Hello,

We build field machines to order, one at a time, for research farms and seed growers. They now ask for a self-driving robot that straddles bean rows and photographs weeds from a folding camera boom. We expect to build about ten a year, and each farm plants differently.

It must pass over two rows with its wheels between rows. Spacing runs from 650 to 900 mm and may be reset in the workshop. Plants reach 600 mm high and 250 mm wide. The ground is soft soil with slopes up to 10 degrees. It scouts at 1 m/s for five hours per charge and should reach 1.3 m/s between plots. It must turn round on an 8 m headland with the boom open. Keep it under 350 kg for our trailer.

The boom carries five colour cameras (0.2 kg each) spread evenly over at least 5 m, and one multispectral camera (0.5 kg) near the middle. Each fixes with four M3 screws at 20 x 24 mm. Lens height must adjust by at least 400 mm, in a range that includes 1.4 m above the soil. Folded, the robot must pass a 2.5 m gate. If a wing hits a post it must give way undamaged, and then return to its old aim without recalibration.

Our soil probes weigh up to 10 kg. They have a 38 mm square stem and hang on an 8 mm pin, at the front between the two rows, less than 500 mm above the soil.

Anyone on either side must be able to stop the robot, whatever its software is doing, and it must then hold on the slope. If it dies in the field, two people must be able to push it out.

It lives outdoors in dust, rain, dew and frost. Farm staff will service it with ordinary tools.

Regards

# The design

## What the field asks

x runs rearward from the drive axle, y sideways from the centre line, z up from the soil.

- **Climb:** I allow 310 kg with a probe, and rolling drag of 0.1 of the weight on soft soil. On 10 degrees that is 528 + 300 = 828 N. Two driven wheels of 290 mm radius need 828 × 0.29 / 2 = 120 N m each.
- **Bump:** 3 g on everything carried.
- **Blocked caster:** both wheels at their peak of 250 N m push with 2 × 250 / 0.29 = 1,720 N against one front wheel.
- **Plants:** at 650 mm spacing they fill y = 200 to 450, and the next rows begin at 850. At 900 mm they reach out to 575.

## Steering and track width

| Choice | Taken | Alternative, and why it loses |
|---|---|---|
| Steering | Two driven rear wheels, two free front casters | Steered front wheels: at 1.4 m wheelbase and 40 degrees the boom tip sweeps a 9.7 m circle; the headland is 8 m |
| Track | Sides slide on cross tubes | Fixed track: 900 mm rows need wheels at y = 779 or more, 650 mm rows at 762 or less |
| Drive | Worm gearbox at the top of a leg, chain inside it | Worm gearbox at the axle: 3.2 × 30 × 0.7 = 67 N m, against 120 |
| Wing lock | Plastic shear pin | Stainless pin of the same size: it holds until the chord sees about 210 MPa, and welded 6061 yields near 110 |

Turning about the middle of the drive axle, the open boom sweeps about 6.7 m.

The track is 1,446 mm. Each side moves up to 100 mm in or out, in 50 mm steps. Sleeves carry the tubes, bent pins fix the steps and wing screws take out the shake. At 1,446 mm the leg covers, with their screw heads, stand at y = 519 and the tyres end at 811, which clears 650 mm rows. At 1,646 mm the covers stand at 619, which clears 900 mm rows.

## A frame above the beans

The two lower cross tubes' undersides are at 739 mm. In a bump the front one carries about 111 kg of deck, mast and boom. At the widest track the lever from rail to sill is 387 mm: 111 × 9.81 × 3 / 2 × 0.387 = 632 N m, or about 59 MPa in a 45 × 65 × 3 tube, whose welds yield near 110; their fatigue has to be worked out. The rails have 4 mm walls because the caster posts clamp across them. Four M10 bolts at 30 N m give about 60 kN, so 60,000 / (2 × 4 × 108) = 69 MPa in the top and bottom walls.

The battery stands between the drive wheels, because only these pull and brake.

## Drive legs

Motor (1 kW, 3.2 N m), 30:1 worm and 13:26 chain give 3.2 × 60 × 0.7 = 134 N m against the 120 needed. 3,000 rpm / 60 = 50 rpm, or 1.5 m/s.

- **Chain:** 250 N m on a 65.8 mm pitch radius pulls 3.8 kN. A 10B-1 chain breaks at about 22 kN.
- **Wear:** the gearbox bolts sit in slots, and a jack screw in the rail lifts the gearbox to tension the chain.
- **Bearings:** two 6207, 80 mm apart. At rated torque the chain loads the inner one with about 3.3 kN, against a 25.5 kN rating.
- **Keys:** two per hub. At peak torque they see 74 MPa if they share evenly, or about 100 if one takes two thirds.
- **Holding:** the slope asks 77 N m per wheel. The 4 N m motor brake gives 4 × 60 = 240.
- **Pushing:** the two-start worm can be driven backwards, and a quarter-turn knob holds each brake off. A forgotten knob would leave the stopped robot free to roll, so before release each needs a switch that opens the stop circuit while it is turned. Its place beside the knob and its wiring have to be worked out: all ten signal contacts of the motor's plug are taken.

## Casters

The kingpin runs in two taper roller bearings. With one caster blocked, its undercut sees about 180 MPa, so it is S355, which yields near 345; what the notch does to its life is still to be calculated. The fork is one 10 mm plate bent to a U.

## Mast and boom

Two uprights carry the boom. Clamp plates slide on them through 480 mm between stop pins. The height follows the crop's growth, so hands set it and no motor is needed. The mast is steel: at equal size it bends a third as far as aluminium, and the cameras ride on it.

Mast, boom and probe weigh about 50 kg and sit 0.35 m ahead of the mast bolts. At 3 g that is 515 N m, or 260 per side. At a friction coefficient of 0.14, two M12 bolts 45 mm apart would hold only about 210. A third, further back, raises this to about 670.

Each wing turns on a 16 mm pin between two pairs of plates. The acetal shear pin's tip is 5.9 mm across: 27.3 mm² × 60 MPa × 0.036 m = 59 N m. Friction discs under disc springs add about 25. The wing therefore yields at 84 / 1.895 = 44 N at its tip, forward or back. The pin screws through a bush that is clamped once, when the cameras are aimed, so a new pin finds the old aim. A second hole locks the wing folded back.

## Materials and processes for ten a year

Nothing here pays for a mould. Stock tube, laser-cut sheet and turned parts do the work.

| Pieces | Material | Process | What it asks of the shape |
|---|---|---|---|
| Frame, deck and boom tubes | 6061-T6 | Sawn, drilled, welded | Straight cuts; drains where welds close a tube |
| Mast | S235 | Sawn, welded, powder coated | Vent holes |
| Hood, floor, tray | 5052-H32, 3 mm | Laser, press brake | 4 mm inside bends |
| Cabinet | 5052-H32, 2 and 3 mm | Laser, press brake, powder coated | Flat front with a lapped door |
| Leg plates, hinge plates | 6061-T6 | Laser | Flat outlines |
| Axle and swivel housings | 6061-T6 | Turned | Swivel bore is plain, finished after welding |
| Axles, pinion shafts, hubs | C45 | Turned, keyed | Hub and sprocket keyways run out at the shaft ends |
| Forks, kingpins | S355 | Laser and bend; turned | Weldable steel |
| Hinge pins, index bushes | Stainless 303 | Turned | Round |
| Shear pins, friction discs | Acetal | Turned; laser | Simple spares |
| Gaskets, battery mats | EPDM | Laser | Flat |

Motors, gearboxes, wheels, bearings, chain, battery and electronics are bought, except one interface board, which is made to order.

## Power, stopping and cables

A 48 V, 100 Ah battery feeds a 100 A fuse, an isolator, two contactors in series and the motor controller. A stop button on each side of the hood opens a two-channel safety relay. That removes motor torque, opens both contactors and cuts the brakes' supply without any software.

Motor leads leave through plugs on the hood's sides. Camera cables run along the boom's upper chords, with a loop at each hinge and slack for the height travel, and enter through one gland.

## Keeping water out

The electronics stand under the hood, in a closed cabinet at its front and behind a bulkhead, with louvres and dust mats in the tail. Door, hatch and leg covers close on foam. A notch at the foot of each leg drains what enters by the gearbox slots.

## Assembly and service

1. Weld deck, posts, legs, mast and boom.
2. Build each leg on the bench and bolt it to its rail.
3. Slide both sides onto the cross tubes and pin them. Clamp on the posts with their casters.
4. Mount electrics, mast, boom and wings.
5. Lower the hood, then plug in its leads through the hatch.

The hood comes off after ten screws and its plugs. Six screws and a cable tie free a leg cover.

## Check against the brief

| Target | Verdict |
|---|---|
| Rows 650 to 900 mm, plants 600 × 250 | Met while the casters trail: 39 mm or more beside the plants, 139 above; motor lead slack at the widest track to be tested |
| 10 degrees on soft soil | To be tested: 134 N m against 120, plus 4 for each 10 kg of caster brakes and winch; drag, grip and efficiency are still guesses |
| 1 m/s scouting, 1.3 m/s between plots | Met on the level: 1.5. Missed down slopes over 5 degrees, where it should keep to 0.5 |
| Five hours | To be tested: 4.8 kWh × 0.8 / 0.75 kW = 5.1 h, which leaves only 18 W to hold the caster brakes off |
| 8 m headland | Met: 6.7 m |
| 350 kg | To be weighed with caster brakes and winch: the estimate of 300 leaves 50 for them |
| Colour cameras over 5 m, multispectral near the middle | Met: 5.67 m between the outer two, gaps of 1.40 to 1.44; multispectral 72 mm off centre; each on four M3 screws at 20 × 24 |
| Lens height | Range met: 480 mm of travel; wing lenses 1.17 to 1.65 m. Safe setting missed: with its clamps loose the boom can drop |
| 2.5 m gate | Met: about 2.23 m with the left wing aimed 4 degrees forward |
| Wing yields, keeps its aim | To be tested: the pin's 0.1 mm play at 36 mm radius alone lets the wing turn 0.16 degrees, which the calibration must bear |
| 10 kg probe, pin below 500 mm | Pin met: at 430. Stem in doubt: 38 mm in a nominal 39 mm bore, which seam, coating and tolerance may fill; the tube then needs a wider bore |
| Stop from both sides | Buttons met: one on each side, which works whatever the software does. Stopping distance up to 5 degrees to be tested, as grip is a guess. Missed down steeper slopes, where a safe stop still relies on the software's speed limit |
| Hold on the slope | Brakes met: 240 N m against 77; the rear tyres' grip, nose down, to be tested. Missed if the brakes' knobs are left turned |
| Pushed by two people | To be tested on the level: 300 N of soil drag, plus the worm's drag, which is unknown. Missed up 10 degrees: 828 N before the worm's is too much for two, so it needs a towing eye |
| Weather | To be tested. Frost missed for charging: a LiFePO4 battery can't be charged below 0 °C, so it needs a heater, or the buyer a frost-free place |
| Ordinary tools | Met for hood, covers, track and wing pins; missed for pressed bearings, which need a workshop, so spare axles in their housings, and posts with their casters, must come ready assembled |

Trade-offs that I accept:

- The probe's tube hangs to 340 mm and must stay between the rows.

Trade-offs that I do not accept:

- A caster that swings round reaches in to about y = 387, among the plants. The robot should reverse and turn on the headland only. The buyer has yet to say whether that will do; if not, the swivels need locks.

- Only the rear wheels brake, so the software should keep to 0.5 m/s down slopes over 5 degrees. Before release both casters need spring-applied brakes, dropped by the same safety relay, with a hand release and switch like the motors'; their size, weight, current and cable past the free swivel have to be worked out, and the limit stays until a braking test at 1.3 m/s down 10 degrees.
- Two people must lift the boom evenly, or it wedges. It could then drop on them, so before release it needs a self-locking hand winch that moves both ends together and carries it while the clamps are loose. Its mounts, the run of its ropes and its rating have to be worked out, and it adds weight to the mast.

The model still lacks the switches on the motor brakes' knobs, the caster brakes with their hand releases and switches, the winch and the towing eye.

design.py (build123d, millimetres) builds the pieces and their assembly, and ends with product, the parts list, where each made piece names the folder of its shop programs. Its other words: bodies: what moves as one, the first standing still; joins: how the copies of a body hold; joints: a tree, each at 0 in the pose drawn; after: joints that move first; holds_by: the pair that keeps a setting, or hand, or load; stops: copies that meet at the end of a range; couples: gears, screws, belts and cables; rolls: how it runs on the floor; order: each copy with the way it comes from, and how far; show: about six seconds of the product at work; along: threaded on before the wire is fixed; yearly: how many are made in a year; spec: the ratings, loads, sizes and flows of such a product; drives: what moves each axis; tools: tool points with their payload; unit: two parts of one bought reducer or screw; harnesses: wires and cables with their ends, holds and runs, cut to length; tolerances: datums, sizes and fits that matter, by piece. Part 1 of 5:

FILE: design.py
"""Row-straddling field robot with a folding camera boom.

x points rearward from the drive axle, y to the robot's right, z up."""
import math

from build123d import *


X, Y, Z = Vector(1, 0, 0), Vector(0, 1, 0), Vector(0, 0, 1)
SIDES = (-1, 1)  # left, right
CLEAR = {3: 3.4, 4: 4.5, 5: 5.5, 6: 6.6, 8: 9, 10: 11, 12: 13, 16: 16.5, 20: 20.5}  # clearance holes
PITCH = {3: 0.5, 4: 0.7, 5: 0.8, 6: 1, 8: 1.25, 10: 1.5, 12: 1.75, 20: 2.5}
VENT, VENT_AT = 4, 15  # in each tube that welding closes; at its low end, so that it drains too
FINE = 1.5  # pitch of the fine threads
FOAM_T, FOAM_FITTED = 6, 4  # closed-cell EPDM gaskets, as cut and as squeezed


def tan(degrees):
    return math.tan(math.radians(degrees))


def polar(r, degrees):
    return r * math.cos(math.radians(degrees)), r * math.sin(math.radians(degrees))


def circle_of(d, count, start=0):
    return [polar(d / 2, start + 360 * k / count) for k in range(count)]


def corners(w, h, x=0, y=0):
    return [(x + i * w / 2, y + j * h / 2) for i in SIDES for j in SIDES]


# Frame
TUBE_W, TUBE_H, TUBE_WALL, _ = FRAME_TUBE = 45, 65, 3, 4
*_, RAIL_WALL, _ = RAIL_TUBE = TUBE_W, TUBE_H, 4, 4  # its wall bears the squeeze of the post's clamp
RAIL_Y, RAIL_Z, RAIL_FRONT, RAIL_REAR = 620, 690, -1405, 108
SLEEVE_W, SLEEVE_H, SLEEVE_WALL, _ = SLEEVE_TUBE = 56, 76, 5, 6
WING_SCREW_D, WING_SCREW_L = 5, 10
SLEEVE_L, SLEEVE_PLATE, SLEEVE_PLATE_T = 108, 90, 6
CROSS_X, CROSS_HALF = (-1004, -165), 832
CROSS_Z = RAIL_Z + SLEEVE_H + SLEEVE_PLATE_T
PIN_D, PIN_HOLE, PIN_PITCH = 12, 12.5, 50
PIN_SHANK, PIN_SUNK, PIN_BEND_R, PIN_BEND, PIN_HANDLE = 68, 2, 22, 72, 42  # the bend starts PIN_SUNK inside the sleeve and stops on its rim
CLIP_AT, CLIP_HOLE, CLIP_WIRE = SLEEVE_W + 1.5, 4, 2.5
SLEEVE_HOLES = (-PIN_PITCH / 2, PIN_PITCH / 2)
TRACK_HOLES = [s * (RAIL_Y + (k - 3.5) * PIN_PITCH) for s in SIDES for k in range(8)]
RAIL_HOLES = [x + (0.5 - k) * PIN_PITCH for x in CROSS_X for k in range(4)]
# A crush sleeve goes in through one wall of its tube, is bonded against the other and dressed flush
CRUSH_D, CRUSH_L, RAIL_CRUSH_L, BOND_PLAY = 24, TUBE_W - TUBE_WALL, TUBE_W - RAIL_WALL, 0.25
CRUSH_HOLE, CRUSH_TAP = CRUSH_D + BOND_PLAY, 32
*_, FRAME_WASHER_T = FRAME_WASHER = 13, 24, 2.5
*_, POST_WASHER_T = POST_WASHER = 10.5, 20, 2
*_, SMALL_WASHER_T = SMALL_WASHER = 8.4, 16, 1.6
*_, LARGE_WASHER_T = LARGE_WASHER = 21, 37, 3
POST_TUBE = TUBE_W, TUBE_H, 5, 6
CLAMP_T, CLAMP_H, POST_CLAMP_W, POST_CLAMP_T = 8, 140, 108, 10
POST_CLAMP_HOLES = corners(76, 78)
POST_X, POST_FOOT, BAR_Z = -1350, 388, 1318
POST_Y = RAIL_Y + TUBE_W / 2 + POST_CLAMP_T + TUBE_H / 2
POST_L = BAR_Z - SLEEVE_H / 2 - POST_FOOT
BAR_SLEEVE_Y = RAIL_Y + PIN_PITCH

# Casters; heights of the swivel count from the top of the fork
CASTER_D, CASTER_W, CASTER_RIM_D, TRAIL = 358, 158, 210, 118
CASTER_HUB_D, CASTER_HUB_L, CASTER_BEAD = 62, 120, 63
CASTER_BEARING = 20, 47, 14  # 6204-2RS
FORK_TOP, FORK_HALF, FORK_T, FORK_R, FORK_W, FORK_TOE = 378, 95, 10, 15, 66, 32
SPACER_D, SPACER_WALL = 26, 2.5
INNER_SPACER_L = CASTER_HUB_L - 2 * CASTER_BEARING[2]
OUTER_SPACER_L = FORK_HALF - FORK_T - CASTER_HUB_L / 2
SWIVEL_D, SWIVEL_BORE, SWIVEL_TOP = 56, 47, 118
RING_TIGHT = 0.04  # R7 round outer rings pressed into aluminium
SWIVEL_SEAT = SWIVEL_BORE - RING_TIGHT
SWIVEL_FOOT = POST_FOOT - FORK_TOP
SWIVEL_X = POST_X - TUBE_W / 2 - SWIVEL_D / 2
CHEEK_Y, CHEEK_T = 21, 5  # two cheeks in the welds lead the housing's load into the post's side walls
CHEEK_W = SWIVEL_D / 2 - math.sqrt((SWIVEL_D / 2) ** 2 - CHEEK_Y ** 2)
TAPER_BORE, TAPER_T, TAPER_CUP = 30, 12, 9  # 32906
TAPER_LOW, TAPER_HIGH = 31, 87  # the backs of the two cups, each against a circlip
SWIVEL_CLIP_D, SWIVEL_CLIP_T, SWIVEL_GROOVE = 49.5, 1.75, 1.85  # DIN 472, 47 x 1.75
SWIVEL_GROOVES = [(z, z + SWIVEL_GROOVE) for z in (TAPER_LOW + SWIVEL_CLIP_T - SWIVEL_GROOVE, TAPER_HIGH - SWIVEL_CLIP_T)]
KINGPIN_COLLAR, KINGPIN_STUB, KINGPIN_TOP = 35, 30, 128
KINGPIN_SHOULDER, CONE_TOP = TAPER_LOW - TAPER_T, TAPER_HIGH + TAPER_T
KINGPIN_THREAD = CONE_TOP - 0.5  # it runs on through the washer, which leaves the nut 3 of take-up
UNDERCUT_R, UNDERCUT_DEPTH, UNDERCUT_W = UNDERCUT = 0.6, 0.3, 2.5  # DIN 509 E
SWIVEL_CAP_D, SWIVEL_CAP_H, PRY_GROOVE_D, PRY_GROOVE = 55, 15, 51, (7, 9)
CAP_PLUG, CAP_BORE, CAP_PLAY = 8, 41, 0.1  # swivel and hub caps slide in, and an O-ring holds each
O_RING, O_RING_STRETCH, O_RING_GROOVE, SWIVEL_O_RING, HUB_O_RING = 1.5, 0.6, (-6, -4), 44, 49

# Drive legs; "along" sizes count outward from the inner face of the sprockets
TYRE_D, TYRE_W, LUG_H, LUGS, RIM_D, RIM_W, WHEEL_Y = 580, 176, 19, 20, 368, 166, 723
AXLE_Z = TYRE_D / 2
LEG_W, LEG_BELOW, LEG_ABOVE, LEG_T = 220, 88, 615, 8
CHANNEL_W, CHANNEL_H, CHANNEL_WALL = 60, 25, 6
LEG_CAP_T, COVER_T, GASKET_W = 6, 4, 8
LEG_DRAIN_W, LEG_DRAIN_H = 12, 5  # a notch in the leg plate, open above the lower cap, lets out the rain that enters by the gearbox's slots
LEG_Y = RAIL_Y - TUBE_W / 2 - LEG_T
COVER_Y = LEG_Y - CHANNEL_W - FOAM_FITTED - COVER_T
COVER_SCREW_X, COVER_SCREW_H = 100, (-45, 257, 559)
COVER_HOLES = [(s * COVER_SCREW_X, h) for s in SIDES for h in COVER_SCREW_H]
LEG_BOLT_X = (-65, 65)
SHAFT_Y = 551
CHAIN_PITCH, CHAIN_ROLLER, CHAIN_LINKS, CHAIN_CENTRES = 15.875, 10.16, 88, 542.7  # ISO 606 10B-1
PINION_TEETH, WHEEL_TEETH, TOOTH_W, PINION_L, SPROCKET_L = 13, 26, 9, 30, 35
GEAR_Z = AXLE_Z + CHAIN_CENTRES
AXLE_D, AXLE_BORE, AXLE_BEARING_W = AXLE_BEARING = 35, 72, 17  # 6207
PLATE_IN = LEG_Y - SHAFT_Y
PLATE_OUT = PLATE_IN + LEG_T
BEARING_IN = PLATE_IN + 6
BEARING_OUT = BEARING_IN + 80
HUB_START = BEARING_OUT + AXLE_BEARING_W
HOUSING_D, HOUSING_FLANGE, HOUSING_FLANGE_T, HOUSING_END, HOUSING_LAND = 90, 140, 14, 157, 64
HOUSING_HOLES = circle_of(116, 6)
CIRCLIP_D, CIRCLIP_T, CIRCLIP_GROOVE = 75, 2.5, 2.7  # DIN 472, 72 x 2.5
END_PLAY = 0.3  # of the bearings' outer rings, between the housing's shoulder and the circlip
CIRCLIP_SPAN = HUB_START + END_PLAY + CIRCLIP_T - CIRCLIP_GROOVE, HUB_START + END_PLAY + CIRCLIP_T
AXLE_COLLAR, PINION_D, PINION_COLLAR = 44, 25, 34
SEAT_TIGHT, SEAT_PLAY = 0.01, 0.03  # on the shaft's diameter: k6 under bearings and hubs, f6 where it slides
HUB_NECK, HUB_BOSS, HUB_FLANGE, HUB_PILOT, HUB_WELL = 50, 64, 146, 84, 52
HUB_STEP, HUB_BACK, HUB_FLOOR, HUB_FACE, HUB_END = 160, 178, 183, 190, 200
STUD_HOLES = circle_of(114.3, 5, 68)  # wheel pattern 5 x 114.3
WASHER_D, WASHER_T, END_TAP = 45, 8, 23
AXLE_KEY, PINION_KEY = (10, 8, 5), (8, 7, 4)  # DIN 6885: width, height, depth in the shaft
# Each hub and sprocket has two opposite square-ended keys, in keyways that run out of the shaft's end: 100 MPa on their flanks at peak torque
AXLE_KEY_L, PINION_KEY_L, GEARBOX_KEY_L, KEY_ANGLES = 32, 25, 50, (0, 180)
AXLE_KEYS = [(z, AXLE_KEY_L + AXLE_KEY[0] + 0.4) for z in (AXLE_KEY_L / 2, HUB_FLOOR - AXLE_KEY_L / 2)]  # keyways: middle, length
PINION_KEYS = [(PINION_KEY_L / 2, PINION_KEY_L + PINION_KEY[0] + 0.4), (102, GEARBOX_KEY_L)]
GEAR_FRONT, GEAR_REAR, GEAR_W, GEAR_H, WORM_X = -85, 110, 112, 156, 70
GEAR_BOSS, GEAR_HUB, GEAR_SEAL, GEAR_PCD = 130, 50, 68, 105
GEAR_DOWN, GEAR_UP, JACK_X, JACK_L = 3, 17, 20, 60  # a jack screw in the rail lifts the gearbox in its slots, by 2.4 % of chain wear
JACK_NUT_HEAD, JACK_NUT_NECK, JACK_NUT_L = 1.5, 10, 16.5  # an M6 rivet nut of long grip
GEAR_NECK, GEAR_FLANGE, GEAR_FLANGE_T, GEAR_TOP = 62, 146, 10, 162
GEAR_Y = RAIL_Y - TUBE_W / 2 + GEAR_W / 2
GEAR_HOLES = [polar(GEAR_PCD / 2, angle) for angle in (0, 45, 135, 180, 270)]  # those that a socket reaches past the chain
WORM_D, MOTOR_SHAFT, MOTOR_SHAFT_L = 27, 19, 40
MOTOR_D, MOTOR_SHOULDER, MOTOR_H, MOTOR_FINS = 205, 92, 120, 32
RELEASE_Z, RELEASE_STEM, RELEASE_COLLAR = 78, 8, 16  # the brake's hand release, on the motor's inboard side
MOTOR_HOLES = corners(120, 120)

# Deck and hood
SILL, *_ = DECK_TUBE = 50, 50, 3, 4
SILL_Y, SILL_FRONT, SILL_REAR = 333, -1212, 131
SILL_Z = CROSS_Z + TUBE_H / 2 + SILL / 2
BATTERY_X, BATTERY_L, BATTERY_W, BATTERY_H = -100, 270, 520, 220  # it stands between the braked wheels
BATTERY_BEAMS = BATTERY_X - 110, BATTERY_X + 110
BEAM_X = SILL_FRONT + SILL / 2, *BATTERY_BEAMS, SILL_REAR - SILL / 2
SHEET, SHEET_R = 3, 4
FLOOR_Z = SILL_Z + SILL / 2 + SHEET
FLOOR_FRONT, FLOOR_REAR, FLOOR_HALF = -1200, SILL_REAR - 10, 348
HOOD_HALF, HOOD_FOOT, HOOD_EAVE, HOOD_TOP = 362, 807, 1253, 1323
HOOD_TOE, HOOD_BROW, HOOD_REAR = -1210, -1266, 135
LOUVRE_Z, LOUVRE_W, LOUVRE_WINDOW, LOUVRE_HOLES = (960, 1220), 120, 92, corners(106, 106)  # in the tail
HOOD_RIDGE = HOOD_HALF - (HOOD_TOP - HOOD_EAVE)
SILL_SCREW_X, RIVET_NUT_HOLE, RIVET_NUT_HEAD, CLINCH_HOLE = (-1142, -518, -182), 9, 1, 8.7
STOP_X, STOP_Z, STOP_BOX, STOP_BASE_H, STOP_H = -515, 1090, 68, 27, 53
STOP_HOLES, CONTACT_DEPTH = [(-20, -27), (20, 27)], 22
SOUNDER_Z, SOUNDER_D = 1188, 88
COUPLER_X, COUPLER_Z, COUPLER_THREAD, COUPLER_L, CONDUIT_D = -176, 1045, 32, 36, 24  # each motor's plug and socket
BEACON_X, BEACON_D, BEACON_RIM, BEACON_H = -950, 112, 214, 286
AERIAL_X, RADIO_AERIAL_X, REAR_ANTENNA_X = -896, -836, 0
ANTENNA_D, ANTENNA_H, ANTENNA_FOOT = 150, 66, 76
ANTENNA_HOLES, ANTENNA_GROMMET_X, ANTENNA_AFT = [(-30, 0), (30, 0)], -125, 25
MOUNT_HOLES = [(v - ANTENNA_AFT, u) for u, v in ANTENNA_HOLES]
SMALL_GROMMET, LARGE_GROMMET, ROOF_GROMMET = (16, 10), (40, 32), (16, 2.8)  # hole, bore
HATCH_FRONT, HATCH_REAR, HATCH_LOW, HATCH_HIGH, HATCH_GAP = -940, -630, 897, 1234, 2
HATCH_X, HATCH_Z = (HATCH_FRONT + HATCH_REAR) / 2, (HATCH_LOW + HATCH_HIGH) / 2
HINGE_X, HINGE_Z, KNUCKLE_R = HATCH_REAR - HATCH_GAP / 2, (945, 1185), 4
LEAF_HOLES = [(14, -12), (14, 12)]
LATCH_X, LATCH_Z = -916, 1105
STRIKE_LAP, HATCH_FOAM, HATCH_PROUD = 8, 3, 2  # the hatch lies on a foam gasket, squeezed to HATCH_PROUD
HATCH_Y = HOOD_HALF + HATCH_PROUD

# Cabinet in the hood's mouth
BULKHEAD_X, BULKHEAD_FLANGE, BULKHEAD_SHOULDER = -972, 36, 1240
SEAL_GAP, SEAL_GRIP, SEAL_SQUEEZE = 7, 8, 2.4  # the edge seal between bulkhead and roof
BULKHEAD_SCREWS = [(BULKHEAD_X - 20, z) for z in (1033, 1218)]
BULKHEAD_BOLTS = [(BULKHEAD_X + 22, y) for y in (-270, -40, 200)]
HOOD_SCREWS = [(x, SILL_Z) for x in SILL_SCREW_X] + BULKHEAD_SCREWS
CABINET_X, CABINET_HALF, CABINET_LOW, CABINET_HIGH, CABINET_T = -1182, 300, 870, 1245, 2
DOOR_SEAM, DOOR_LAP = -200, 26
DOOR_W, DOOR_H = CABINET_HALF - DOOR_SEAM, CABINET_HIGH - CABINET_LOW
DOOR_Y, DOOR_Z = (CABINET_HALF + DOOR_SEAM) / 2, (CABINET_LOW + CABINET_HIGH) / 2
DOOR_SCREWS = [(DOOR_Y + i * (DOOR_W - DOOR_LAP) / 2, DOOR_Z + j * (DOOR_H - DOOR_LAP) / 2) for i in (-1, 0, 1) for j in (-1, 0, 1) if i or j]
DOOR_STANDOFF_D = 7.1  # the door seats on these, outside its gasket
KEY_AT, GAUGE_AT, RESET_AT = (60, 922), (-135, 938), (-228, 1060)
BOARD_AT, BOARD_L, BOARD_W, BOARD_T, STANDOFF_L, STANDOFF_D = (170, 1105), 110, 70, 1.6, 12, 4.2
BOARD_HOLES = corners(BOARD_L - 10, BOARD_W - 10)
GROMMETS = {"deck": (170, 980), "data": (-15, 1185)}  # between the cabinet and the closed bay behind it
GLAND_AT, GLAND_THREAD, GLAND_BORE, GLAND_L = (-45, 1275), 40, 19, 38  # the camera cables leave the bay here
AERIAL_GROMMET_AT, HOOD_SOCKET_HOLE = (170, 1275), 24

# Bought electrical units: length, width, height; middle on the floor (x, y) or on the bulkhead (y, z)
ON_FLOOR = {
    "Motor controller": ((160, 160, 40), (-690, 110)),
    "Vision computer": ((170, 220, 80), (-700, -190)),
    "Main fuse": ((120, 40, 30), (-380, 170)),
    "Isolator": ((120, 64, 40), (-860, 268)),
    "Charging socket": ((70, 44, 36), (-745, 284)),
    "Contactor A": ((80, 56, 60), (-860, 130)),
    "Contactor B": ((80, 56, 60), (-770, -15)),
    "Fuse block": ((80, 70, 30), (-890, 10)),
    "Converter 24 V": ((110, 74, 34), (-870, -110)),
    "Converter 12 V": ((110, 74, 34), (-870, -220)),
}
IN_CABINET = {
    "Navigation computer": ((200, 120, 56), (-160, 1150)),
    "Inertial unit": ((56, 50, 24), (30, 990)),
    "Safety relay": ((45, 100, 90), (245, 960)),
}
BEHIND_BULKHEAD = {
    "Network switch": ((190, 50, 110), (-185, 1276)),
    "Satellite receiver": ((100, 70, 30), (215, 1180)),
    "Radio": ((100, 70, 30), (100, 1180)),
    "Hood socket": ((64, 44, 24), (50, 1090)),
}
UNITS = {name: size for name, (size, _) in (ON_FLOOR | IN_CABINET | BEHIND_BULKHEAD).items()}
MOUTHS = {"RJ45": (14, 13.5, 2), "M8 3": (10.5, 10.5, 2), "M12 5": (15, 15, 2), "M12 8": (15, 15, 2), "USB-A": (13, 6, 12), "USB-C": (9, 3.5, 7), "SMA": (8.5, 8.5, 4),
          "JST VH 2": (9, 9, 8), "JST VH 4": (17, 9, 8), "pluggable 3.81 6": (24.5, 12, 6), "pluggable 3.81 8": (32, 12, 6), "Deutsch 12": (34, 16.5, 2),
          "Micro-Fit 2x2": (7.5, 7.5, 6), "Micro-Fit 2x3": (10.5, 7.5, 6), "Micro-Fit 2x5": (16.5, 7.5, 6), "Micro-Fit 2x6": (19.5, 7.5, 6),
          "Powerpole 3": (25, 9, 2), "SB50": (37, 17, 2)}
SOCKETS = {  # plug, and its place on the unit's top or the battery's front
    "Battery": {"data": ("M12 5", 0, 70), "charge": ("SB50", -228, 70)},
    "Motor controller": {"right": ("Powerpole 3", 55, 62), "right sense": ("Micro-Fit 2x5", 22, 62), "left": ("Powerpole 3", -12, 62),
                         "left sense": ("Micro-Fit 2x5", -45, 62), "control": ("Micro-Fit 2x3", -62, 20), "logic": ("JST VH 2", -62, -40)},
    "Vision computer": {"net": ("RJ45", -60, 20), "power": ("JST VH 2", -60, -70)},
    "Charging socket": {"charger": ("SB50", 0, 0)},
    "Fuse block": {"out": ("JST VH 4", -20, -18), "logic": ("JST VH 2", 22, 18)},
    "Converter 24 V": {"in": ("JST VH 2", -38, 0), "out": ("JST VH 2", 38, 0)},
    "Converter 12 V": {"in": ("JST VH 2", -38, 0), "out": ("JST VH 4", 38, 0)},
    "Navigation computer": {"receiver": ("USB-A", -55, 45), "radio": ("USB-A", -80, 45), "net": ("RJ45", -70, 15),
                            "power": ("Micro-Fit 2x2", -80, -15), "inertial": ("USB-A", -80, -45)},
    "Safety relay": {"inputs": ("pluggable 3.81 8", 0, 35), "outputs": ("pluggable 3.81 6", 0, -35)},
    "Satellite receiver": {"usb": ("USB-C", -32, -20), "front": ("SMA", -20, 15), "rear": ("SMA", 20, 15)},
    "Radio": {"usb": ("USB-C", -32, 15), "cell": ("SMA", -5, 15), "remote": ("SMA", 20, 15)},
    "Hood socket": {"hood": ("Deutsch 12", 0, 0)},
    "Inertial unit": {"usb": ("USB-C", 0, 0)},
    "Network switch": {f"camera {k + 1}": ("RJ45", 50 - 20 * k, 0) for k in range(6)} | {"triggers": ("Micro-Fit 2x6", -78, 0)},
}
SWITCH_UNDER_SOCKETS = {"power": ("JST VH 2", -40, 40), "vision": ("RJ45", 0, 40), "link": ("RJ45", 50, 60)}
STUDS = {  # M8 terminal studs: place, and the angle at which the cable leaves
    "Battery": {"plus": (-170, 130, 270), "minus": (-50, 130, 270), "aux": (50, 130, 270)},
    "Motor controller": {"plus": (62, -62, 270), "minus": (62, 0, 0)},
    "Main fuse": {"in": (36, 0, 0), "out": (-36, 0, 180)},
    "Isolator": {"in": (44, -14, 0), "out": (-44, -14, 270), "aux": (-44, 16, 180)},
    "Contactor A": {"in": (-22, 0, 90), "out": (22, 0, 270)},
    "Contactor B": {"in": (-22, 0, 90), "out": (22, 0, 0)},
    "Fuse block": {"plus": (-22, 18, 90), "minus": (22, -18, 315)},
}
STUD_D, STUD_BOSS, STUD_SEAT, STUD_H = 8, 18, 6, 20
MAT_W, MAT_L, MAT_T, TRAY_H = 30, 480, 3, 30  # two strips of solid rubber over the deck beams
BATTERY_TOP = FLOOR_Z + SHEET + MAT_T + BATTERY_H
BATTERY_BAR, *_ = BATTERY_BAR_TUBE = 25, 25, 3, 3.5
ROD_Y, ROD_L, BATTERY_BAR_HALF = 272, 335, 286  # four rods draw two bars down on the battery, with 10 kN in all
BATTERY_RODS = [(x, s * ROD_Y) for x in BATTERY_BEAMS for s in SIDES]
ROD_PLATE_T, ROD_HIGH, ROD_LOW = 5, BATTERY_TOP + BATTERY_BAR, SILL_Z - SILL / 2

# Mast
MAST, *_ = MAST_TUBE = 45, 45, 3, 4
MAST_X, MAST_Y, MAST_TOP, TIE_Z, DROP_FOOT, DROP_PIN_Z = -1455, 470, 1960, 781, 340, 430
DROP_PIN_HOLE = 8.3
TIE_TOP = TIE_Z + MAST / 2
BRACE_ANGLE, BRACE_FOOT = 42, 36
BRACE_L = (MAST_Y - MAST / 2 - BRACE_FOOT) / polar(1, BRACE_ANGLE)[0]
GUSSET_W, GUSSET_H, GUSSET_T = 148, 115, 5
STUB_Y, MAST_BOLT_X = 327.5, (-1190, -1145)
ARM_REAR, HEEL_BOLT_X = -1035, -1060
ARM_BOLT_X = *MAST_BOLT_X, HEEL_BOLT_X
MAST_ARM_Y = STUB_Y - TUBE_W / 2 - MAST / 2
MOUNT_W, MOUNT_H, MOUNT_WALL, _ = MOUNT_TUBE = 90, 30, 2, 3
MOUNT_SLEEVE_D, MOUNT_SLEEVE_L = 14, MOUNT_H - MOUNT_WALL
MOUNT_L, MOUNT_BOLT_X, MOUNT_BOLT_Y, MOUNT_STRAP_W, DRIVER_HOLE = 250, 28, 85, 25, 10

# Boom; along a wing, sizes count from its hinge pin
CHORD, _, CHORD_WALL, _ = BOOM_TUBE = 25, 25, 3, 3.5
BOOM_X, BOOM_LOW, BOOM_HIGH, CHORD_HALF, FOLD_Y = -1560, 1520, 1682, 930, 990
BOOM_Z, BOOM_DOWN, BOOM_UP = (BOOM_LOW + BOOM_HIGH) / 2, 300, 180
TRUSS_POST_L = BOOM_HIGH - BOOM_LOW - CHORD
CARRIER_X = MAST_X - MAST / 2 - CLAMP_T - CHORD / 2
CARRIER_HALF, CARRIER_POSTS = MAST_Y + MAST / 2, (45, 370, MAST_Y)
TRUSS_BOLT_Y, TRUSS_SPACER_D, TRUSS_SPACER_WALL = (-410, -110, 110, 410), 19, 5
TRUSS_SPACER_L = CARRIER_X - BOOM_X - CHORD
SPIGOT_D, SPIGOT_HOLE, SPIGOT_L = 13, 14, CHORD - CHORD_WALL - 0.2  # the spacers' shoulders bear first; their spigots then keep the tubes from crushing
BOOM_CLAMP_W, BOOM_CLAMP_HOLES = 88, corners(56, 96)
STOP_PIN_D, STOP_PIN_L = 8, 55
STOP_PIN_Z = (BOOM_Z - BOOM_DOWN - (CLAMP_H + STOP_PIN_D) / 2, BOOM_Z + BOOM_UP + (CLAMP_H + STOP_PIN_D) / 2)
FOLD_R, FOLD_TAIL, FOLD_T, DISC_D, DISC_T, SLOT_R = 50, 145, 6, 44, 3, 36
FOLD_STOP_D, FOLD_STOP_HOLE, FOLD_SLOT = 13, 8.5, CLEAR[16]  # the head of an M8 cap screw runs in the upper slot; the index bush is clamped in the lower
INDEX_L, INDEX_FLANGE, INDEX_FLANGE_T = 17, 24, 2.5
INDEX_HOLE, INDEX_ANGLES = 6, (165, 255)  # in the wing plate, for work and for transport
KNOB_D, KNOB_H = 26, 25
*_, PIN_WASHER_T = PIN_WASHER = 17, 50, 3
SPRING_BORE, SPRING_D, SPRING_T, SPRING_FREE, SPRING_PRESSED = 16.3, 31.5, 1.75, 2.45, 0.52  # DIN 2093 A 31.5
SPRING_FITTED = SPRING_FREE - SPRING_PRESSED
SPRINGS = 5  # in series
STACK_H = SPRINGS * SPRING_FITTED
FOLD_FORWARD, FOLD_BACK = 85, 95
WING_SET = {-1: 4, 1: -1}  # degrees forward at which each wing's index bush is set
BARREL_D, BARREL_BORE, BUSH_L, FOLD_PIN, FOLD_HEAD_H, PIN_NUT_L, PIN_THREAD_L = 30, 20, 20, 16, 4, 49, 26
BARREL_LAND, BUSH_SEAT_L, PIN_NUT_RELIEF = 18, 21, 6  # each bush is shut in between this land and a friction disc
TOMMY_HOLE, TOMMY_AT, RUN_OUT = 6, 41, 3
BARREL_FOOT, BARREL_TOP = BOOM_LOW + CHORD / 2, BOOM_HIGH + CHORD / 2 + FOLD_T
WING_LOW, WING_HIGH = BARREL_FOOT - DISC_T, BARREL_TOP + DISC_T  # inner faces of the wing's two plates
FOLD_GRIP = WING_HIGH - WING_LOW + 2 * FOLD_T + PIN_WASHER_T + round(STACK_H) + 1  # the shank ends inside the nut, which bears on the springs alone
WING_Z, WING_UNDER = WING_HIGH - CHORD / 2, WING_HIGH - CHORD
WING_START, WING_L, ROOT_POST, MID_POST, TIP_POST, HANGER_FOOT = 60, 1895, 125, 445, 1850, 1528
STAY_START, STAY_Z, STAY_ANGLE, STAY_L = ROOT_POST + CHORD / 2, 1548, 5.5, 1440
STAY_MID_Z = STAY_Z + (MID_POST - STAY_START) * tan(STAY_ANGLE)
STAY_HALF = CHORD / 2 / polar(1, STAY_ANGLE)[0]  # half its depth, measured plumb
STAY_HOLE = (MID_POST - STAY_START) / polar(1, STAY_ANGLE)[0]
HANGER_BOLT_Z = (1543, STAY_MID_Z)
CAMERA_Z, CAMERA_OFFSET, CAMERA_W, CAMERA_H, LENS_D, LENS_L = 1535, 50, 44, 40, 32, 50
CAMERA_HOLES = corners(20, 24)
CAMERA_SOCKETS = {"M12 8": -8, "M8 3": 12}  # network (X-coded) and trigger, forward of the middle of its top
C_MOUNT, C_MOUNT_PITCH, C_MOUNT_L = 25.4, 25.4 / 32, 4  # C mount, 1-32 UN
GREEN_W, GREEN_H, GREEN_PLATE = 64, 80, 7
HEAD_X, HEAD_T, HEAD_SPAN, HEAD_LOW, HEAD_HIGH = -1790, 6, (-100, 68), 1502, 1592
MIDDLE_CAMERA_AT, GREEN_CAMERA_AT, STALK_AT = (43, 1557), (-72, 1568), (8, 1572)
STALK_HOLES, STALK_L, STALK_LEAN, STALK_SKEW = [(0, -8), (0, 8)], 265, 28, 17
STALK_FOOT = 14
ARM_POST_FOOT, STRUT_Z, STRUT_ANGLE, STRUT_L = 1400, 1419, 27, 220


# Features that many pieces share

def at(x, y, z, up=Z, along=None):
    """A place whose z axis points along up."""
    return Plane((x, y, z), x_dir=(Y if abs(up.X) > 0.99 else X) if along is None else along, z_dir=up).location


def block(x0, x1, y0, y1, z0, z1, mode=Mode.ADD):
    with Locations(((x0 + x1) / 2, (y0 + y1) / 2, (z0 + z1) / 2)):
        Box(abs(x1 - x0), abs(y1 - y0), abs(z1 - z0), mode=mode)


def boss(d, start, end, spots=((0, 0),), plane=Plane.XY, mode=Mode.ADD):
    with Locations(*[plane.location * Pos(u, v, (start + end) / 2) for u, v in spots]):
        Cylinder(d / 2, abs(end - start), mode=mode)


def holes(d, spots=((0, 0),), start=-500, end=500, plane=Plane.XY):
    boss(d, start, end, spots, plane, Mode.SUBTRACT)


def cross_holes(d, heights, start=-100):
    """Holes along x through a tube that stands on z; from start=0, through one wall."""
    holes(d, [(0, z) for z in heights], start, 100, Plane.YZ)


def outline(points, radius=0):
    area = sum(a[0] * b[1] - a[1] * b[0] for a, b in zip(points, [*points[1:], points[0]]))
    with BuildSketch() as sketch:
        Polygon(*(points if area > 0 else points[::-1]), align=None)
        if radius:
            fillet(sketch.vertices(), radius)
    return sketch.sketch


def panel(w, h, radius=0, x=0, y=0):
    a, b, c, d = corners(w, h, x, y)
    return outline([a, c, d, b], radius)


def pad(sketch, start, end, plane=Plane.XY, mode=Mode.ADD):
    extrude(plane.offset(start) * sketch, amount=end - start, dir=plane.z_dir, mode=mode)


def turned(points, radius=0, mode=Mode.ADD):
    """Revolves an outline of (diameter, z) about z."""
    revolve(Plane.XZ * outline([(d / 2, z) for d, z in points], radius), Axis.Z, mode=mode)


def hexagon(flats, start, end, mode=Mode.ADD):
    pad(outline(circle_of(flats / polar(1, 30)[0], 6)), start, end, mode=mode)


def box_tube(section, start, end, start_mitre=0, end_mitre=0):
    """A length of rectangular tube along z; a mitre's cut rises with y."""
    w, h, wall, radius = section
    pad(panel(w, h, radius), start - h, end + h)
    pad(panel(w - 2 * wall, h - 2 * wall, radius - wall), start - h, end + h, mode=Mode.SUBTRACT)
    a, b = h * tan(start_mitre), h * tan(end_mitre)
    pad(outline([(-h, start - a), (h, start + a), (h, end + b), (-h, end - b)]), -w, w, Plane.YZ, Mode.INTERSECT)


def bent_section(points, thickness, radius):
    """Section of bent sheet that lies to the left of a line through points; radius is the inside one."""
    near = [Vector(*p) for p in points]
    left = [(b - a).normalized().rotate(Axis.Z, 90) for a, b in zip(near, near[1:])]
    far = [p + (m + n) * (thickness / (1 + m.dot(n))) for p, m, n in zip(near, [left[0], *left], [*left, left[-1]])]
    with BuildSketch() as section:
        Polygon(*near, *far[::-1], align=None)
        for p, q, m, n in zip(near[1:], far[1:], left, left[1:]):
            inside, outside = (q, p) if m.cross(n).Z > 0 else (p, q)
            fillet(section.vertices().sort_by_distance(inside)[0], radius)
            fillet(section.vertices().sort_by_distance(outside)[0], radius + thickness)
    return section.sketch


def key_slot(length, width):
    with BuildSketch() as slot:
        SlotOverall(length, width, rotation=90)
    return slot.sketch


def keyways(d, key, places, angle):
    for middle, length in places:
        pad(Pos(0, middle) * key_slot(length, key[0]), d / 2 - key[2], d, Plane.YZ.rotated((0, 0, angle)), Mode.SUBTRACT)


def keyway_top(d, key):
    return d / 2 + key[1] - key[2] + 0.3


def hub_keyways(d, key, start, end):
    block(-keyway_top(d, key), keyway_top(d, key), -key[0] / 2, key[0] / 2, start, end, Mode.SUBTRACT)


def dust_cap(bore, o_ring, head, floor):
    """A hollow plug under z = 0, with its O-ring's groove; head is the outline above it."""
    plug = bore - CAP_PLAY
    turned([(0, -CAP_PLUG), (plug - 1, -CAP_PLUG), (plug, 0.5 - CAP_PLUG), (plug, 0), *head])
    root, (low, high) = o_ring + O_RING_STRETCH, O_RING_GROOVE
    turned([(root, low), (bore, low), (bore, high), (root, high)], mode=Mode.SUBTRACT)
    holes(CAP_BORE, end=floor)


def unit_holes(name):
    """The M4 fixing holes of an electrical unit: four, or two across a small one."""
    length, width, _ = UNITS[name]
    spots = corners(length - 20, width - 20)
    return spots if length > 150 else spots[::3]


FLOOR_SCREWS = [(x + u, y + v) for name, (_, (x, y)) in ON_FLOOR.items() for u, v in unit_holes(name)]
CABINET_UNIT_SCREWS = [(y - u, z + v) for name, (_, (y, z)) in IN_CABINET.items() for u, v in unit_holes(name)]
BAY_UNIT_SCREWS = [(y + u, z + v) for name, (_, (y, z)) in BEHIND_BULKHEAD.items() for u, v in unit_holes(name)]
STANDOFFS = [(BOARD_AT[0] - u, BOARD_AT[1] + v) for u, v in BOARD_HOLES]
HEAD_SCREWS = [(y + u, z + v) for y, z in (MIDDLE_CAMERA_AT, GREEN_CAMERA_AT) for u, v in CAMERA_HOLES]
STALK_SCREWS = [(STALK_AT[0] + u, STALK_AT[1] + v) for u, v in STALK_HOLES]
HINGE_RIVETS = {s: [(HINGE_X + s * u, z + v) for z in HINGE_Z for u, v in LEAF_HOLES] for s in SIDES}  # -1 in the hatch, 1 in the hood


# Frame

def make_side_rail():
    with BuildPart() as rail:
        box_tube(RAIL_TUBE, RAIL_FRONT, RAIL_REAR)
        cross_holes(PIN_HOLE, RAIL_HOLES)
        cross_holes(CLEAR[12], LEG_BOLT_X)
        cross_holes(CRUSH_HOLE, LEG_BOLT_X, 0)
        holes(RIVET_NUT_HOLE, [(0, JACK_X)], plane=Plane.XZ)  # through both walls: one piece serves left and right
    return rail.part


def make_cross_tube():
    with BuildPart() as tube:
        box_tube(FRAME_TUBE, -CROSS_HALF, CROSS_HALF)
        cross_holes(PIN_HOLE, TRACK_HOLES)
    return tube.part


def make_sleeve():
    with BuildPart() as sleeve:
        box_tube(SLEEVE_TUBE, -SLEEVE_L / 2, SLEEVE_L / 2)
        cross_holes(PIN_HOLE, SLEEVE_HOLES)
        holes(WING_SCREW_D, [(0, z) for z in SLEEVE_HOLES], -SLEEVE_H, 0, Plane.XZ)
    return sleeve.part


def make_sleeve_plate():
    with BuildPart() as plate:
        pad(panel(SLEEVE_PLATE, SLEEVE_PLATE, 8), 0, SLEEVE_PLATE_T)
    return plate.part


def make_bent_pin():
    corner = PIN_BEND_R * tan(PIN_BEND / 2)
    u, v = polar(corner + PIN_HANDLE, 90 - PIN_BEND)
    with BuildPart() as pin:
        with BuildLine(Plane.XZ):
            FilletPolyline((0, -PIN_SHANK), (0, corner - PIN_SUNK), (u, corner - PIN_SUNK + v), radius=PIN_BEND_R)
        with BuildSketch(Plane.XY.offset(-PIN_SHANK)):
            Circle(PIN_D / 2)
        sweep()
        chamfer([edge for face in pin.faces().filter_by(GeomType.PLANE) for edge in face.edges()], 1)
        holes(CLIP_HOLE, [(0, -CLIP_AT)], -PIN_D, PIN_D, Plane.YZ)
    return pin.part


def make_crush_sleeve(length):
    with BuildPart() as sleeve:
        boss(CRUSH_D, 0, length)
        holes(CLEAR[12])
    return sleeve.part


def make_tapped_sleeve():
    with BuildPart() as sleeve:
        boss(CRUSH_D, 0, CRUSH_L)
        holes(12, end=CRUSH_TAP)
    return sleeve.part


def make_post():
    with BuildPart() as post:
        box_tube(POST_TUBE, 0, POST_L)
    return post.part


def make_post_clamp_plate():
    with BuildPart() as plate:
        pad(panel(POST_CLAMP_W, CLAMP_H, 10), 0, POST_CLAMP_T)
        holes(CLEAR[10], POST_CLAMP_HOLES)
    return plate.part


# Casters

def make_swivel_housing():
    """One plain bore, so that it can be finished from the foot after welding."""
    with BuildPart() as housing:
        turned([(SWIVEL_D, SWIVEL_FOOT), (SWIVEL_D, SWIVEL_TOP), (SWIVEL_SEAT + 2, SWIVEL_TOP), (SWIVEL_SEAT, SWIVEL_TOP - 1),
                (SWIVEL_SEAT, SWIVEL_FOOT + 1), (SWIVEL_SEAT + 2, SWIVEL_FOOT)])
        for start, end in SWIVEL_GROOVES:
            holes(SWIVEL_CLIP_D, start=start, end=end)
    return housing.part


def make_swivel_cheek():
    with BuildPart() as cheek:
        pad(panel(CHEEK_W, SWIVEL_TOP - SWIVEL_FOOT), 0, CHEEK_T)
    return cheek.part


def make_swivel_cap():
    low, high = PRY_GROOVE
    with BuildPart() as cap:
        dust_cap(SWIVEL_SEAT, SWIVEL_O_RING, [(SWIVEL_CAP_D, 0), (SWIVEL_CAP_D, SWIVEL_CAP_H - 1.5), (SWIVEL_CAP_D - 3, SWIVEL_CAP_H), (0, SWIVEL_CAP_H)], SWIVEL_CAP_H - 3)
        turned([(PRY_GROOVE_D, low), (SWIVEL_D, low), (SWIVEL_D, high), (PRY_GROOVE_D, high)], mode=Mode.SUBTRACT)
    return cap.part


def make_kingpin():
    """The lower cone is pressed on; the upper one slides, so that the nut sets the pair."""
    seat, slide, shoulder, thread, foot = TAPER_BORE + SEAT_TIGHT, TAPER_BORE - SEAT_PLAY, KINGPIN_SHOULDER, CONE_TOP - RUN_OUT, -FORK_T - 4
    root = seat - 2 * UNDERCUT_DEPTH
    with BuildPart() as pin:
        turned([(0, foot), (KINGPIN_STUB - 2, foot), (KINGPIN_STUB, foot + 1), (KINGPIN_STUB, 0), (KINGPIN_COLLAR, 0),
                (KINGPIN_COLLAR, shoulder - 2), (KINGPIN_COLLAR - 1, shoulder), (root, shoulder), (root, shoulder + UNDERCUT_W - UNDERCUT_DEPTH / tan(15)),
                (seat, shoulder + UNDERCUT_W), (seat, TAPER_LOW), (slide, TAPER_LOW + 1),
                (slide, thread - 1), (slide - 1, thread), (20, thread), (20, KINGPIN_TOP - 1), (18, KINGPIN_TOP), (0, KINGPIN_TOP)])
        fillet(pin.edges().filter_by(GeomType.CIRCLE).sort_by_distance((root / 2, 0, shoulder))[0], UNDERCUT_R)
    return pin.part


def make_fork():
    axle, knee = Vector(TRAIL, CASTER_D / 2 - FORK_TOP), Vector(0, -FORK_T - FORK_R - 2)
    rake = (axle - knee).normalized()
    across = rake.rotate(Axis.Z, 90) * (-rake.Y * FORK_W / 2)
    toes = [axle + rake * FORK_TOE + across * s for s in SIDES]
    with BuildSketch() as side:
        Polygon((-FORK_W / 2, 1), (-FORK_W / 2, knee.Y), *toes, (FORK_W / 2, knee.Y), (FORK_W / 2, 1), align=None)
        fillet(side.vertices().sort_by(Axis.Y)[:2], 8)
    with BuildPart() as fork:
        pad(bent_section([(FORK_HALF, -FORK_TOP), (FORK_HALF, 0), (-FORK_HALF, 0), (-FORK_HALF, -FORK_TOP)], FORK_T, FORK_R), -FORK_W, 2 * TRAIL, Plane.YZ)
        pad(side.sketch, -2 * FORK_HALF, 2 * FORK_HALF, Plane.XZ, Mode.INTERSECT)
        holes(CLEAR[20], [(axle.X, axle.Y)], plane=Plane.XZ)
        holes(KINGPIN_STUB + 0.4)
    return fork.part


def make_inner_spacer():
    with BuildPart() as spacer:
        boss(SPACER_D, 0, INNER_SPACER_L)
        holes(SPACER_D - 2 * SPACER_WALL)
    return spacer.part


def make_outer_spacer():
    with BuildPart() as spacer:
        boss(SPACER_D, 0, OUTER_SPACER_L)
        holes(SPACER_D - 2 * SPACER_WALL)
    return spacer.part


# Drive legs

def leg_outline(inset_x=0, inset_z=0):
    return panel(LEG_W - 2 * inset_x, LEG_ABOVE + LEG_BELOW - 2 * inset_z, 2, 0, (LEG_ABOVE - LEG_BELOW) / 2)


def make_leg_plate():
    with BuildPart() as plate:
        pad(leg_outline(), 0, LEG_T)
        holes(HOUSING_D + 0.3)
        holes(CLEAR[8], HOUSING_HOLES)
        holes(CLEAR[12], [(x, RAIL_Z - AXLE_Z) for x in LEG_BOLT_X])
        pad(panel(LEG_DRAIN_W, 2 * (LEG_CAP_T + LEG_DRAIN_H), 3, 0, -LEG_BELOW), 0, LEG_T, mode=Mode.SUBTRACT)
        with BuildSketch():  # the gearbox slides in these to tension the chain
            with Locations((0, CHAIN_CENTRES + (GEAR_UP - GEAR_DOWN) / 2)):
                SlotCenterToCenter(GEAR_UP + GEAR_DOWN, GEAR_HUB + 4, rotation=90)
                Rectangle(CLEAR[8], GEAR_PCD / 2, align=(Align.CENTER, Align.MAX))
                with Locations(*GEAR_HOLES):
                    SlotCenterToCenter(GEAR_UP + GEAR_DOWN, CLEAR[8], rotation=90)
        extrude(amount=LEG_T, mode=Mode.SUBTRACT)
    return plate.part


def make_leg_channel():
    with BuildPart() as channel:
        block(-CHANNEL_W / 2, CHANNEL_W / 2, 0, CHANNEL_H, -LEG_BELOW, LEG_ABOVE)
        block(CHANNEL_WALL - CHANNEL_W / 2, CHANNEL_W / 2 - CHANNEL_WALL, CHANNEL_WALL, CHANNEL_H, -LEG_BELOW, LEG_ABOVE, Mode.SUBTRACT)
        holes(4, [(COVER_SCREW_X - LEG_W / 2 + CHANNEL_H, h) for h in COVER_SCREW_H], plane=Plane.YZ)  # M4 in both flanges: one piece serves front and rear
    return channel.part


def make_leg_cap():
    with BuildPart() as cap:
        pad(panel(LEG_W - 2 * CHANNEL_H, CHANNEL_W), 0, LEG_CAP_T)
    return cap.part


def make_leg_cover():
    with BuildPart() as cover:
        pad(leg_outline(), 0, COVER_T)
        holes(CLEAR[5], COVER_HOLES)
    return cover.part


def make_leg_gasket():
    with BuildPart() as gasket:
        pad(leg_outline(CHANNEL_H - GASKET_W), 0, FOAM_T)
        pad(leg_outline(CHANNEL_H, LEG_CAP_T), 0, FOAM_T, mode=Mode.SUBTRACT)
    return gasket.part


def make_axle_housing():
    flange = PLATE_OUT + HOUSING_FLANGE_T
    with BuildPart() as housing:
        turned([(HOUSING_LAND, PLATE_IN), (HOUSING_D - 2, PLATE_IN), (HOUSING_D, PLATE_IN + 1), (HOUSING_D, PLATE_OUT), (HOUSING_FLANGE, PLATE_OUT),
                (HOUSING_FLANGE, flange), (HOUSING_D + 6, flange), (HOUSING_D, flange + 3), (HOUSING_D, HOUSING_END - 1), (HOUSING_D - 2, HOUSING_END),
                (AXLE_BORE + 2, HOUSING_END), (AXLE_BORE, HOUSING_END - 1), (AXLE_BORE, BEARING_IN), (HOUSING_LAND, BEARING_IN)])
        boss(CIRCLIP_D, *CIRCLIP_SPAN, mode=Mode.SUBTRACT)
        holes(8, HOUSING_HOLES)
    return housing.part


def make_axle():
    seat, collar, tip = AXLE_D + SEAT_TIGHT, BEARING_IN + AXLE_BEARING_W, HUB_FLOOR - 1
    with BuildPart() as axle:
        turned([(0, 1), (seat - 2, 1), (seat, 2), (seat, collar), (AXLE_COLLAR, collar), (AXLE_COLLAR, BEARING_OUT),
                (seat, BEARING_OUT), (seat, tip - 1), (seat - 2, tip), (0, tip)])
        for angle in KEY_ANGLES:
            keyways(AXLE_D, AXLE_KEY, AXLE_KEYS, angle)
        holes(10, end=1 + END_TAP)
        holes(10, start=tip - END_TAP)
    return axle.part


def make_pinion_shaft():
    seat, slide, tip = PINION_D + SEAT_TIGHT, PINION_D - SEAT_PLAY, PLATE_OUT + GEAR_W - 1
    with BuildPart() as shaft:
        turned([(0, 1), (seat - 2, 1), (seat, 2), (seat, PINION_L), (PINION_COLLAR, PINION_L), (PINION_COLLAR, PLATE_OUT), (slide, PLATE_OUT),
                (slide, tip - 1), (slide - 2, tip), (0, tip)])
        keyways(PINION_D, PINION_KEY, PINION_KEYS, KEY_ANGLES[0])
        keyways(PINION_D, PINION_KEY, PINION_KEYS[:1], KEY_ANGLES[1])
        holes(10, end=1 + END_TAP)
        holes(10, start=tip - END_TAP)
    return shaft.part


def make_wheel_hub():
    with BuildPart() as hub:
        turned([(AXLE_D + 2, HUB_START), (HUB_NECK - 4, HUB_START), (HUB_NECK, HUB_START + 4), (HUB_NECK, HUB_STEP), (HUB_BOSS, HUB_STEP),
                (HUB_BOSS, HUB_BACK - 3), (HUB_BOSS + 6, HUB_BACK), (HUB_FLANGE, HUB_BACK), (HUB_FLANGE, HUB_FACE), (HUB_PILOT, HUB_FACE),
                (HUB_PILOT, HUB_END - 1), (HUB_PILOT - 2, HUB_END), (HUB_WELL + 1.5, HUB_END), (HUB_WELL, HUB_END - 2), (HUB_WELL, HUB_FLOOR),
                (AXLE_D, HUB_FLOOR), (AXLE_D, HUB_START + 1)])
        hub_keyways(AXLE_D, AXLE_KEY, HUB_START, HUB_FLOOR)
        holes(12, STUD_HOLES)
    return hub.part


def make_hub_cap():
    """A blade gets under its bevel."""
    with BuildPart() as cap:
        dust_cap(HUB_WELL, HUB_O_RING, [(HUB_PILOT - 8, 0), (HUB_PILOT - 2, 1.5), (HUB_PILOT - 2, 3), (HUB_PILOT - 4, 4), (0, 4)], 0)
    return cap.part


def make_spacer_ring():
    with BuildPart() as ring:
        boss(AXLE_COLLAR, SPROCKET_L, BEARING_IN)
        holes(AXLE_D + 0.5)
    return ring.part


def make_end_washer():
    with BuildPart() as washer:
        boss(WASHER_D, 0, WASHER_T)
        holes(CLEAR[10])
    return washer.part


# Deck

def make_sill():
    with BuildPart() as sill:
        box_tube(DECK_TUBE, SILL_FRONT, SILL_REAR)
        cross_holes(RIVET_NUT_HOLE, SILL_SCREW_X)  # through both walls: one piece serves left and right
    return sill.part


def make_deck_beam():
    with BuildPart() as beam:
        box_tube(DECK_TUBE, SILL / 2 - SILL_Y, SILL_Y - SILL / 2)
        cross_holes(CLEAR[8], [-ROD_Y, ROD_Y])  # for the battery's rods; in the end beams they are the vents
    return beam.part


def make_left_mast_stub():
    with BuildPart() as stub:
        box_tube(FRAME_TUBE, SILL_FRONT, CROSS_X[0] - TUBE_W / 2)
        holes(CLEAR[12], [(TIE_Z - CROSS_Z, x) for x in MAST_BOLT_X], plane=Plane.YZ)
        holes(CRUSH_HOLE, [(TIE_Z - CROSS_Z, x) for x in ARM_BOLT_X], start=0, plane=Plane.YZ)
    return stub.part


def make_right_mast_stub():
    with BuildPart() as stub:
        mirror(make_left_mast_stub(), Plane.YZ)
    return stub.part


def make_floor():
    with BuildPart() as floor:
        pad(panel(FLOOR_REAR - FLOOR_FRONT, 2 * FLOOR_HALF, 5, (FLOOR_REAR + FLOOR_FRONT) / 2), 0, SHEET)
        holes(CLEAR[4], FLOOR_SCREWS)
        holes(CLEAR[8], BATTERY_RODS + BULKHEAD_BOLTS)
    return floor.part


def make_battery_tray():
    x, y = BATTERY_L / 2 + SHEET + 1, BATTERY_W / 2 + SHEET + 1
    with BuildPart() as tray:
        for half, lip, plane in ((y, x - 12, Plane.YZ), (x, y - 12, Plane.XZ)):
            pad(bent_section([(-half, TRAY_H), (-half, 0), (half, 0), (half, TRAY_H)], SHEET, SHEET_R), -lip, lip, plane)
    return tray.part


def make_battery_mat():
    with BuildPart() as mat:
        pad(panel(MAT_W, MAT_L, 2), 0, MAT_T)
    return mat.part

def make_battery_bar():
    with BuildPart() as bar:
        box_tube(BATTERY_BAR_TUBE, -BATTERY_BAR_HALF, BATTERY_BAR_HALF)
        cross_holes(CLEAR[8], [-ROD_Y, ROD_Y])
    return bar.part


def make_rod_plate():  # it leads a rod's pull into the deck beam's side walls
    with BuildPart() as plate:
        pad(panel(SILL - 6, 30, 3), 0, ROD_PLATE_T)
        holes(CLEAR[8])
    return plate.part


# Hood

def arch(inset=0, foot=HOOD_FOOT):
    """The hood's section, inset from its outside."""
    slant = inset * tan(22.5)
    right = [(HOOD_HALF - inset, foot), (HOOD_HALF - inset, HOOD_EAVE - slant), (HOOD_RIDGE - slant, HOOD_TOP - inset)]
    return right + [(-y, z) for y, z in right[::-1]]


def make_hood():
    side = [(HOOD_TOE, HOOD_FOOT), (HOOD_REAR, HOOD_FOOT), (HOOD_REAR, HOOD_TOP + 1), (HOOD_BROW, HOOD_TOP + 1), (HOOD_BROW, HOOD_EAVE - 6)]
    with BuildPart() as hood:
        pad(bent_section(arch(), SHEET, SHEET_R), HOOD_BROW, HOOD_REAR, Plane.YZ)
        pad(outline(side), -2 * HOOD_HALF, 2 * HOOD_HALF, Plane.XZ, Mode.INTERSECT)
        holes(7.5, HOOD_SCREWS, plane=Plane.XZ)
        holes(CLEAR[16], [(STOP_X, SOUNDER_Z)], plane=Plane.XZ)
        holes(SMALL_GROMMET[0], [(STOP_X, STOP_Z)], plane=Plane.XZ)
        holes(COUPLER_THREAD + 0.5, [(COUPLER_X, COUPLER_Z)], plane=Plane.XZ)
        for s in SIDES:
            holes(CLEAR[4], [(STOP_X - s * u, STOP_Z + v) for u, v in STOP_HOLES], 0, -s * 2 * HOOD_HALF, Plane.XZ)
        pad(hatch_outline(0), -2 * HOOD_HALF, 0, Plane.XZ, Mode.SUBTRACT)
        holes(4.2, HINGE_RIVETS[1], end=0, plane=Plane.XZ)
        roof = Plane.XY.offset(HOOD_TOP)
        holes(CLEAR[16], [(x, 0) for x in (BEACON_X, AERIAL_X, RADIO_AERIAL_X)], plane=roof)
        holes(CLEAR[4], [(REAR_ANTENNA_X + u, v) for u, v in ANTENNA_HOLES], plane=roof)
        holes(ROOF_GROMMET[0], [(ANTENNA_GROMMET_X, 0)], plane=roof)
    return hood.part


def make_tail_panel():
    with BuildPart() as tail:
        pad(outline(arch(SHEET), SHEET_R), 0, SHEET)
        for z in LOUVRE_Z:
            pad(panel(LOUVRE_WINDOW, LOUVRE_WINDOW, 2, 0, z), 0, SHEET, mode=Mode.SUBTRACT)
            holes(CLEAR[4], [(u, z + v) for u, v in LOUVRE_HOLES])
    return tail.part


def hatch_outline(inset):
    return panel(HATCH_REAR - HATCH_FRONT - 2 * inset, HATCH_HIGH - HATCH_LOW - 2 * inset, 3, HATCH_X, HATCH_Z)


def make_hatch():
    with BuildPart() as hatch:
        pad(hatch_outline(HATCH_GAP), 0, SHEET)
        holes(4.2, HINGE_RIVETS[-1])
        holes(CLEAR[16], [(LATCH_X, LATCH_Z)])
    return hatch.part


def make_hatch_strike():
    with BuildPart() as strike:
        pad(hatch_outline(-STRIKE_LAP), 0, SHEET)
        pad(hatch_outline(STRIKE_LAP), 0, SHEET, mode=Mode.SUBTRACT)
    return strike.part


def make_hatch_gasket():
    with BuildPart() as gasket:
        pad(hatch_outline(HATCH_GAP), 0, HATCH_FOAM)
        pad(hatch_outline(STRIKE_LAP), 0, HATCH_FOAM, mode=Mode.SUBTRACT)
    return gasket.part
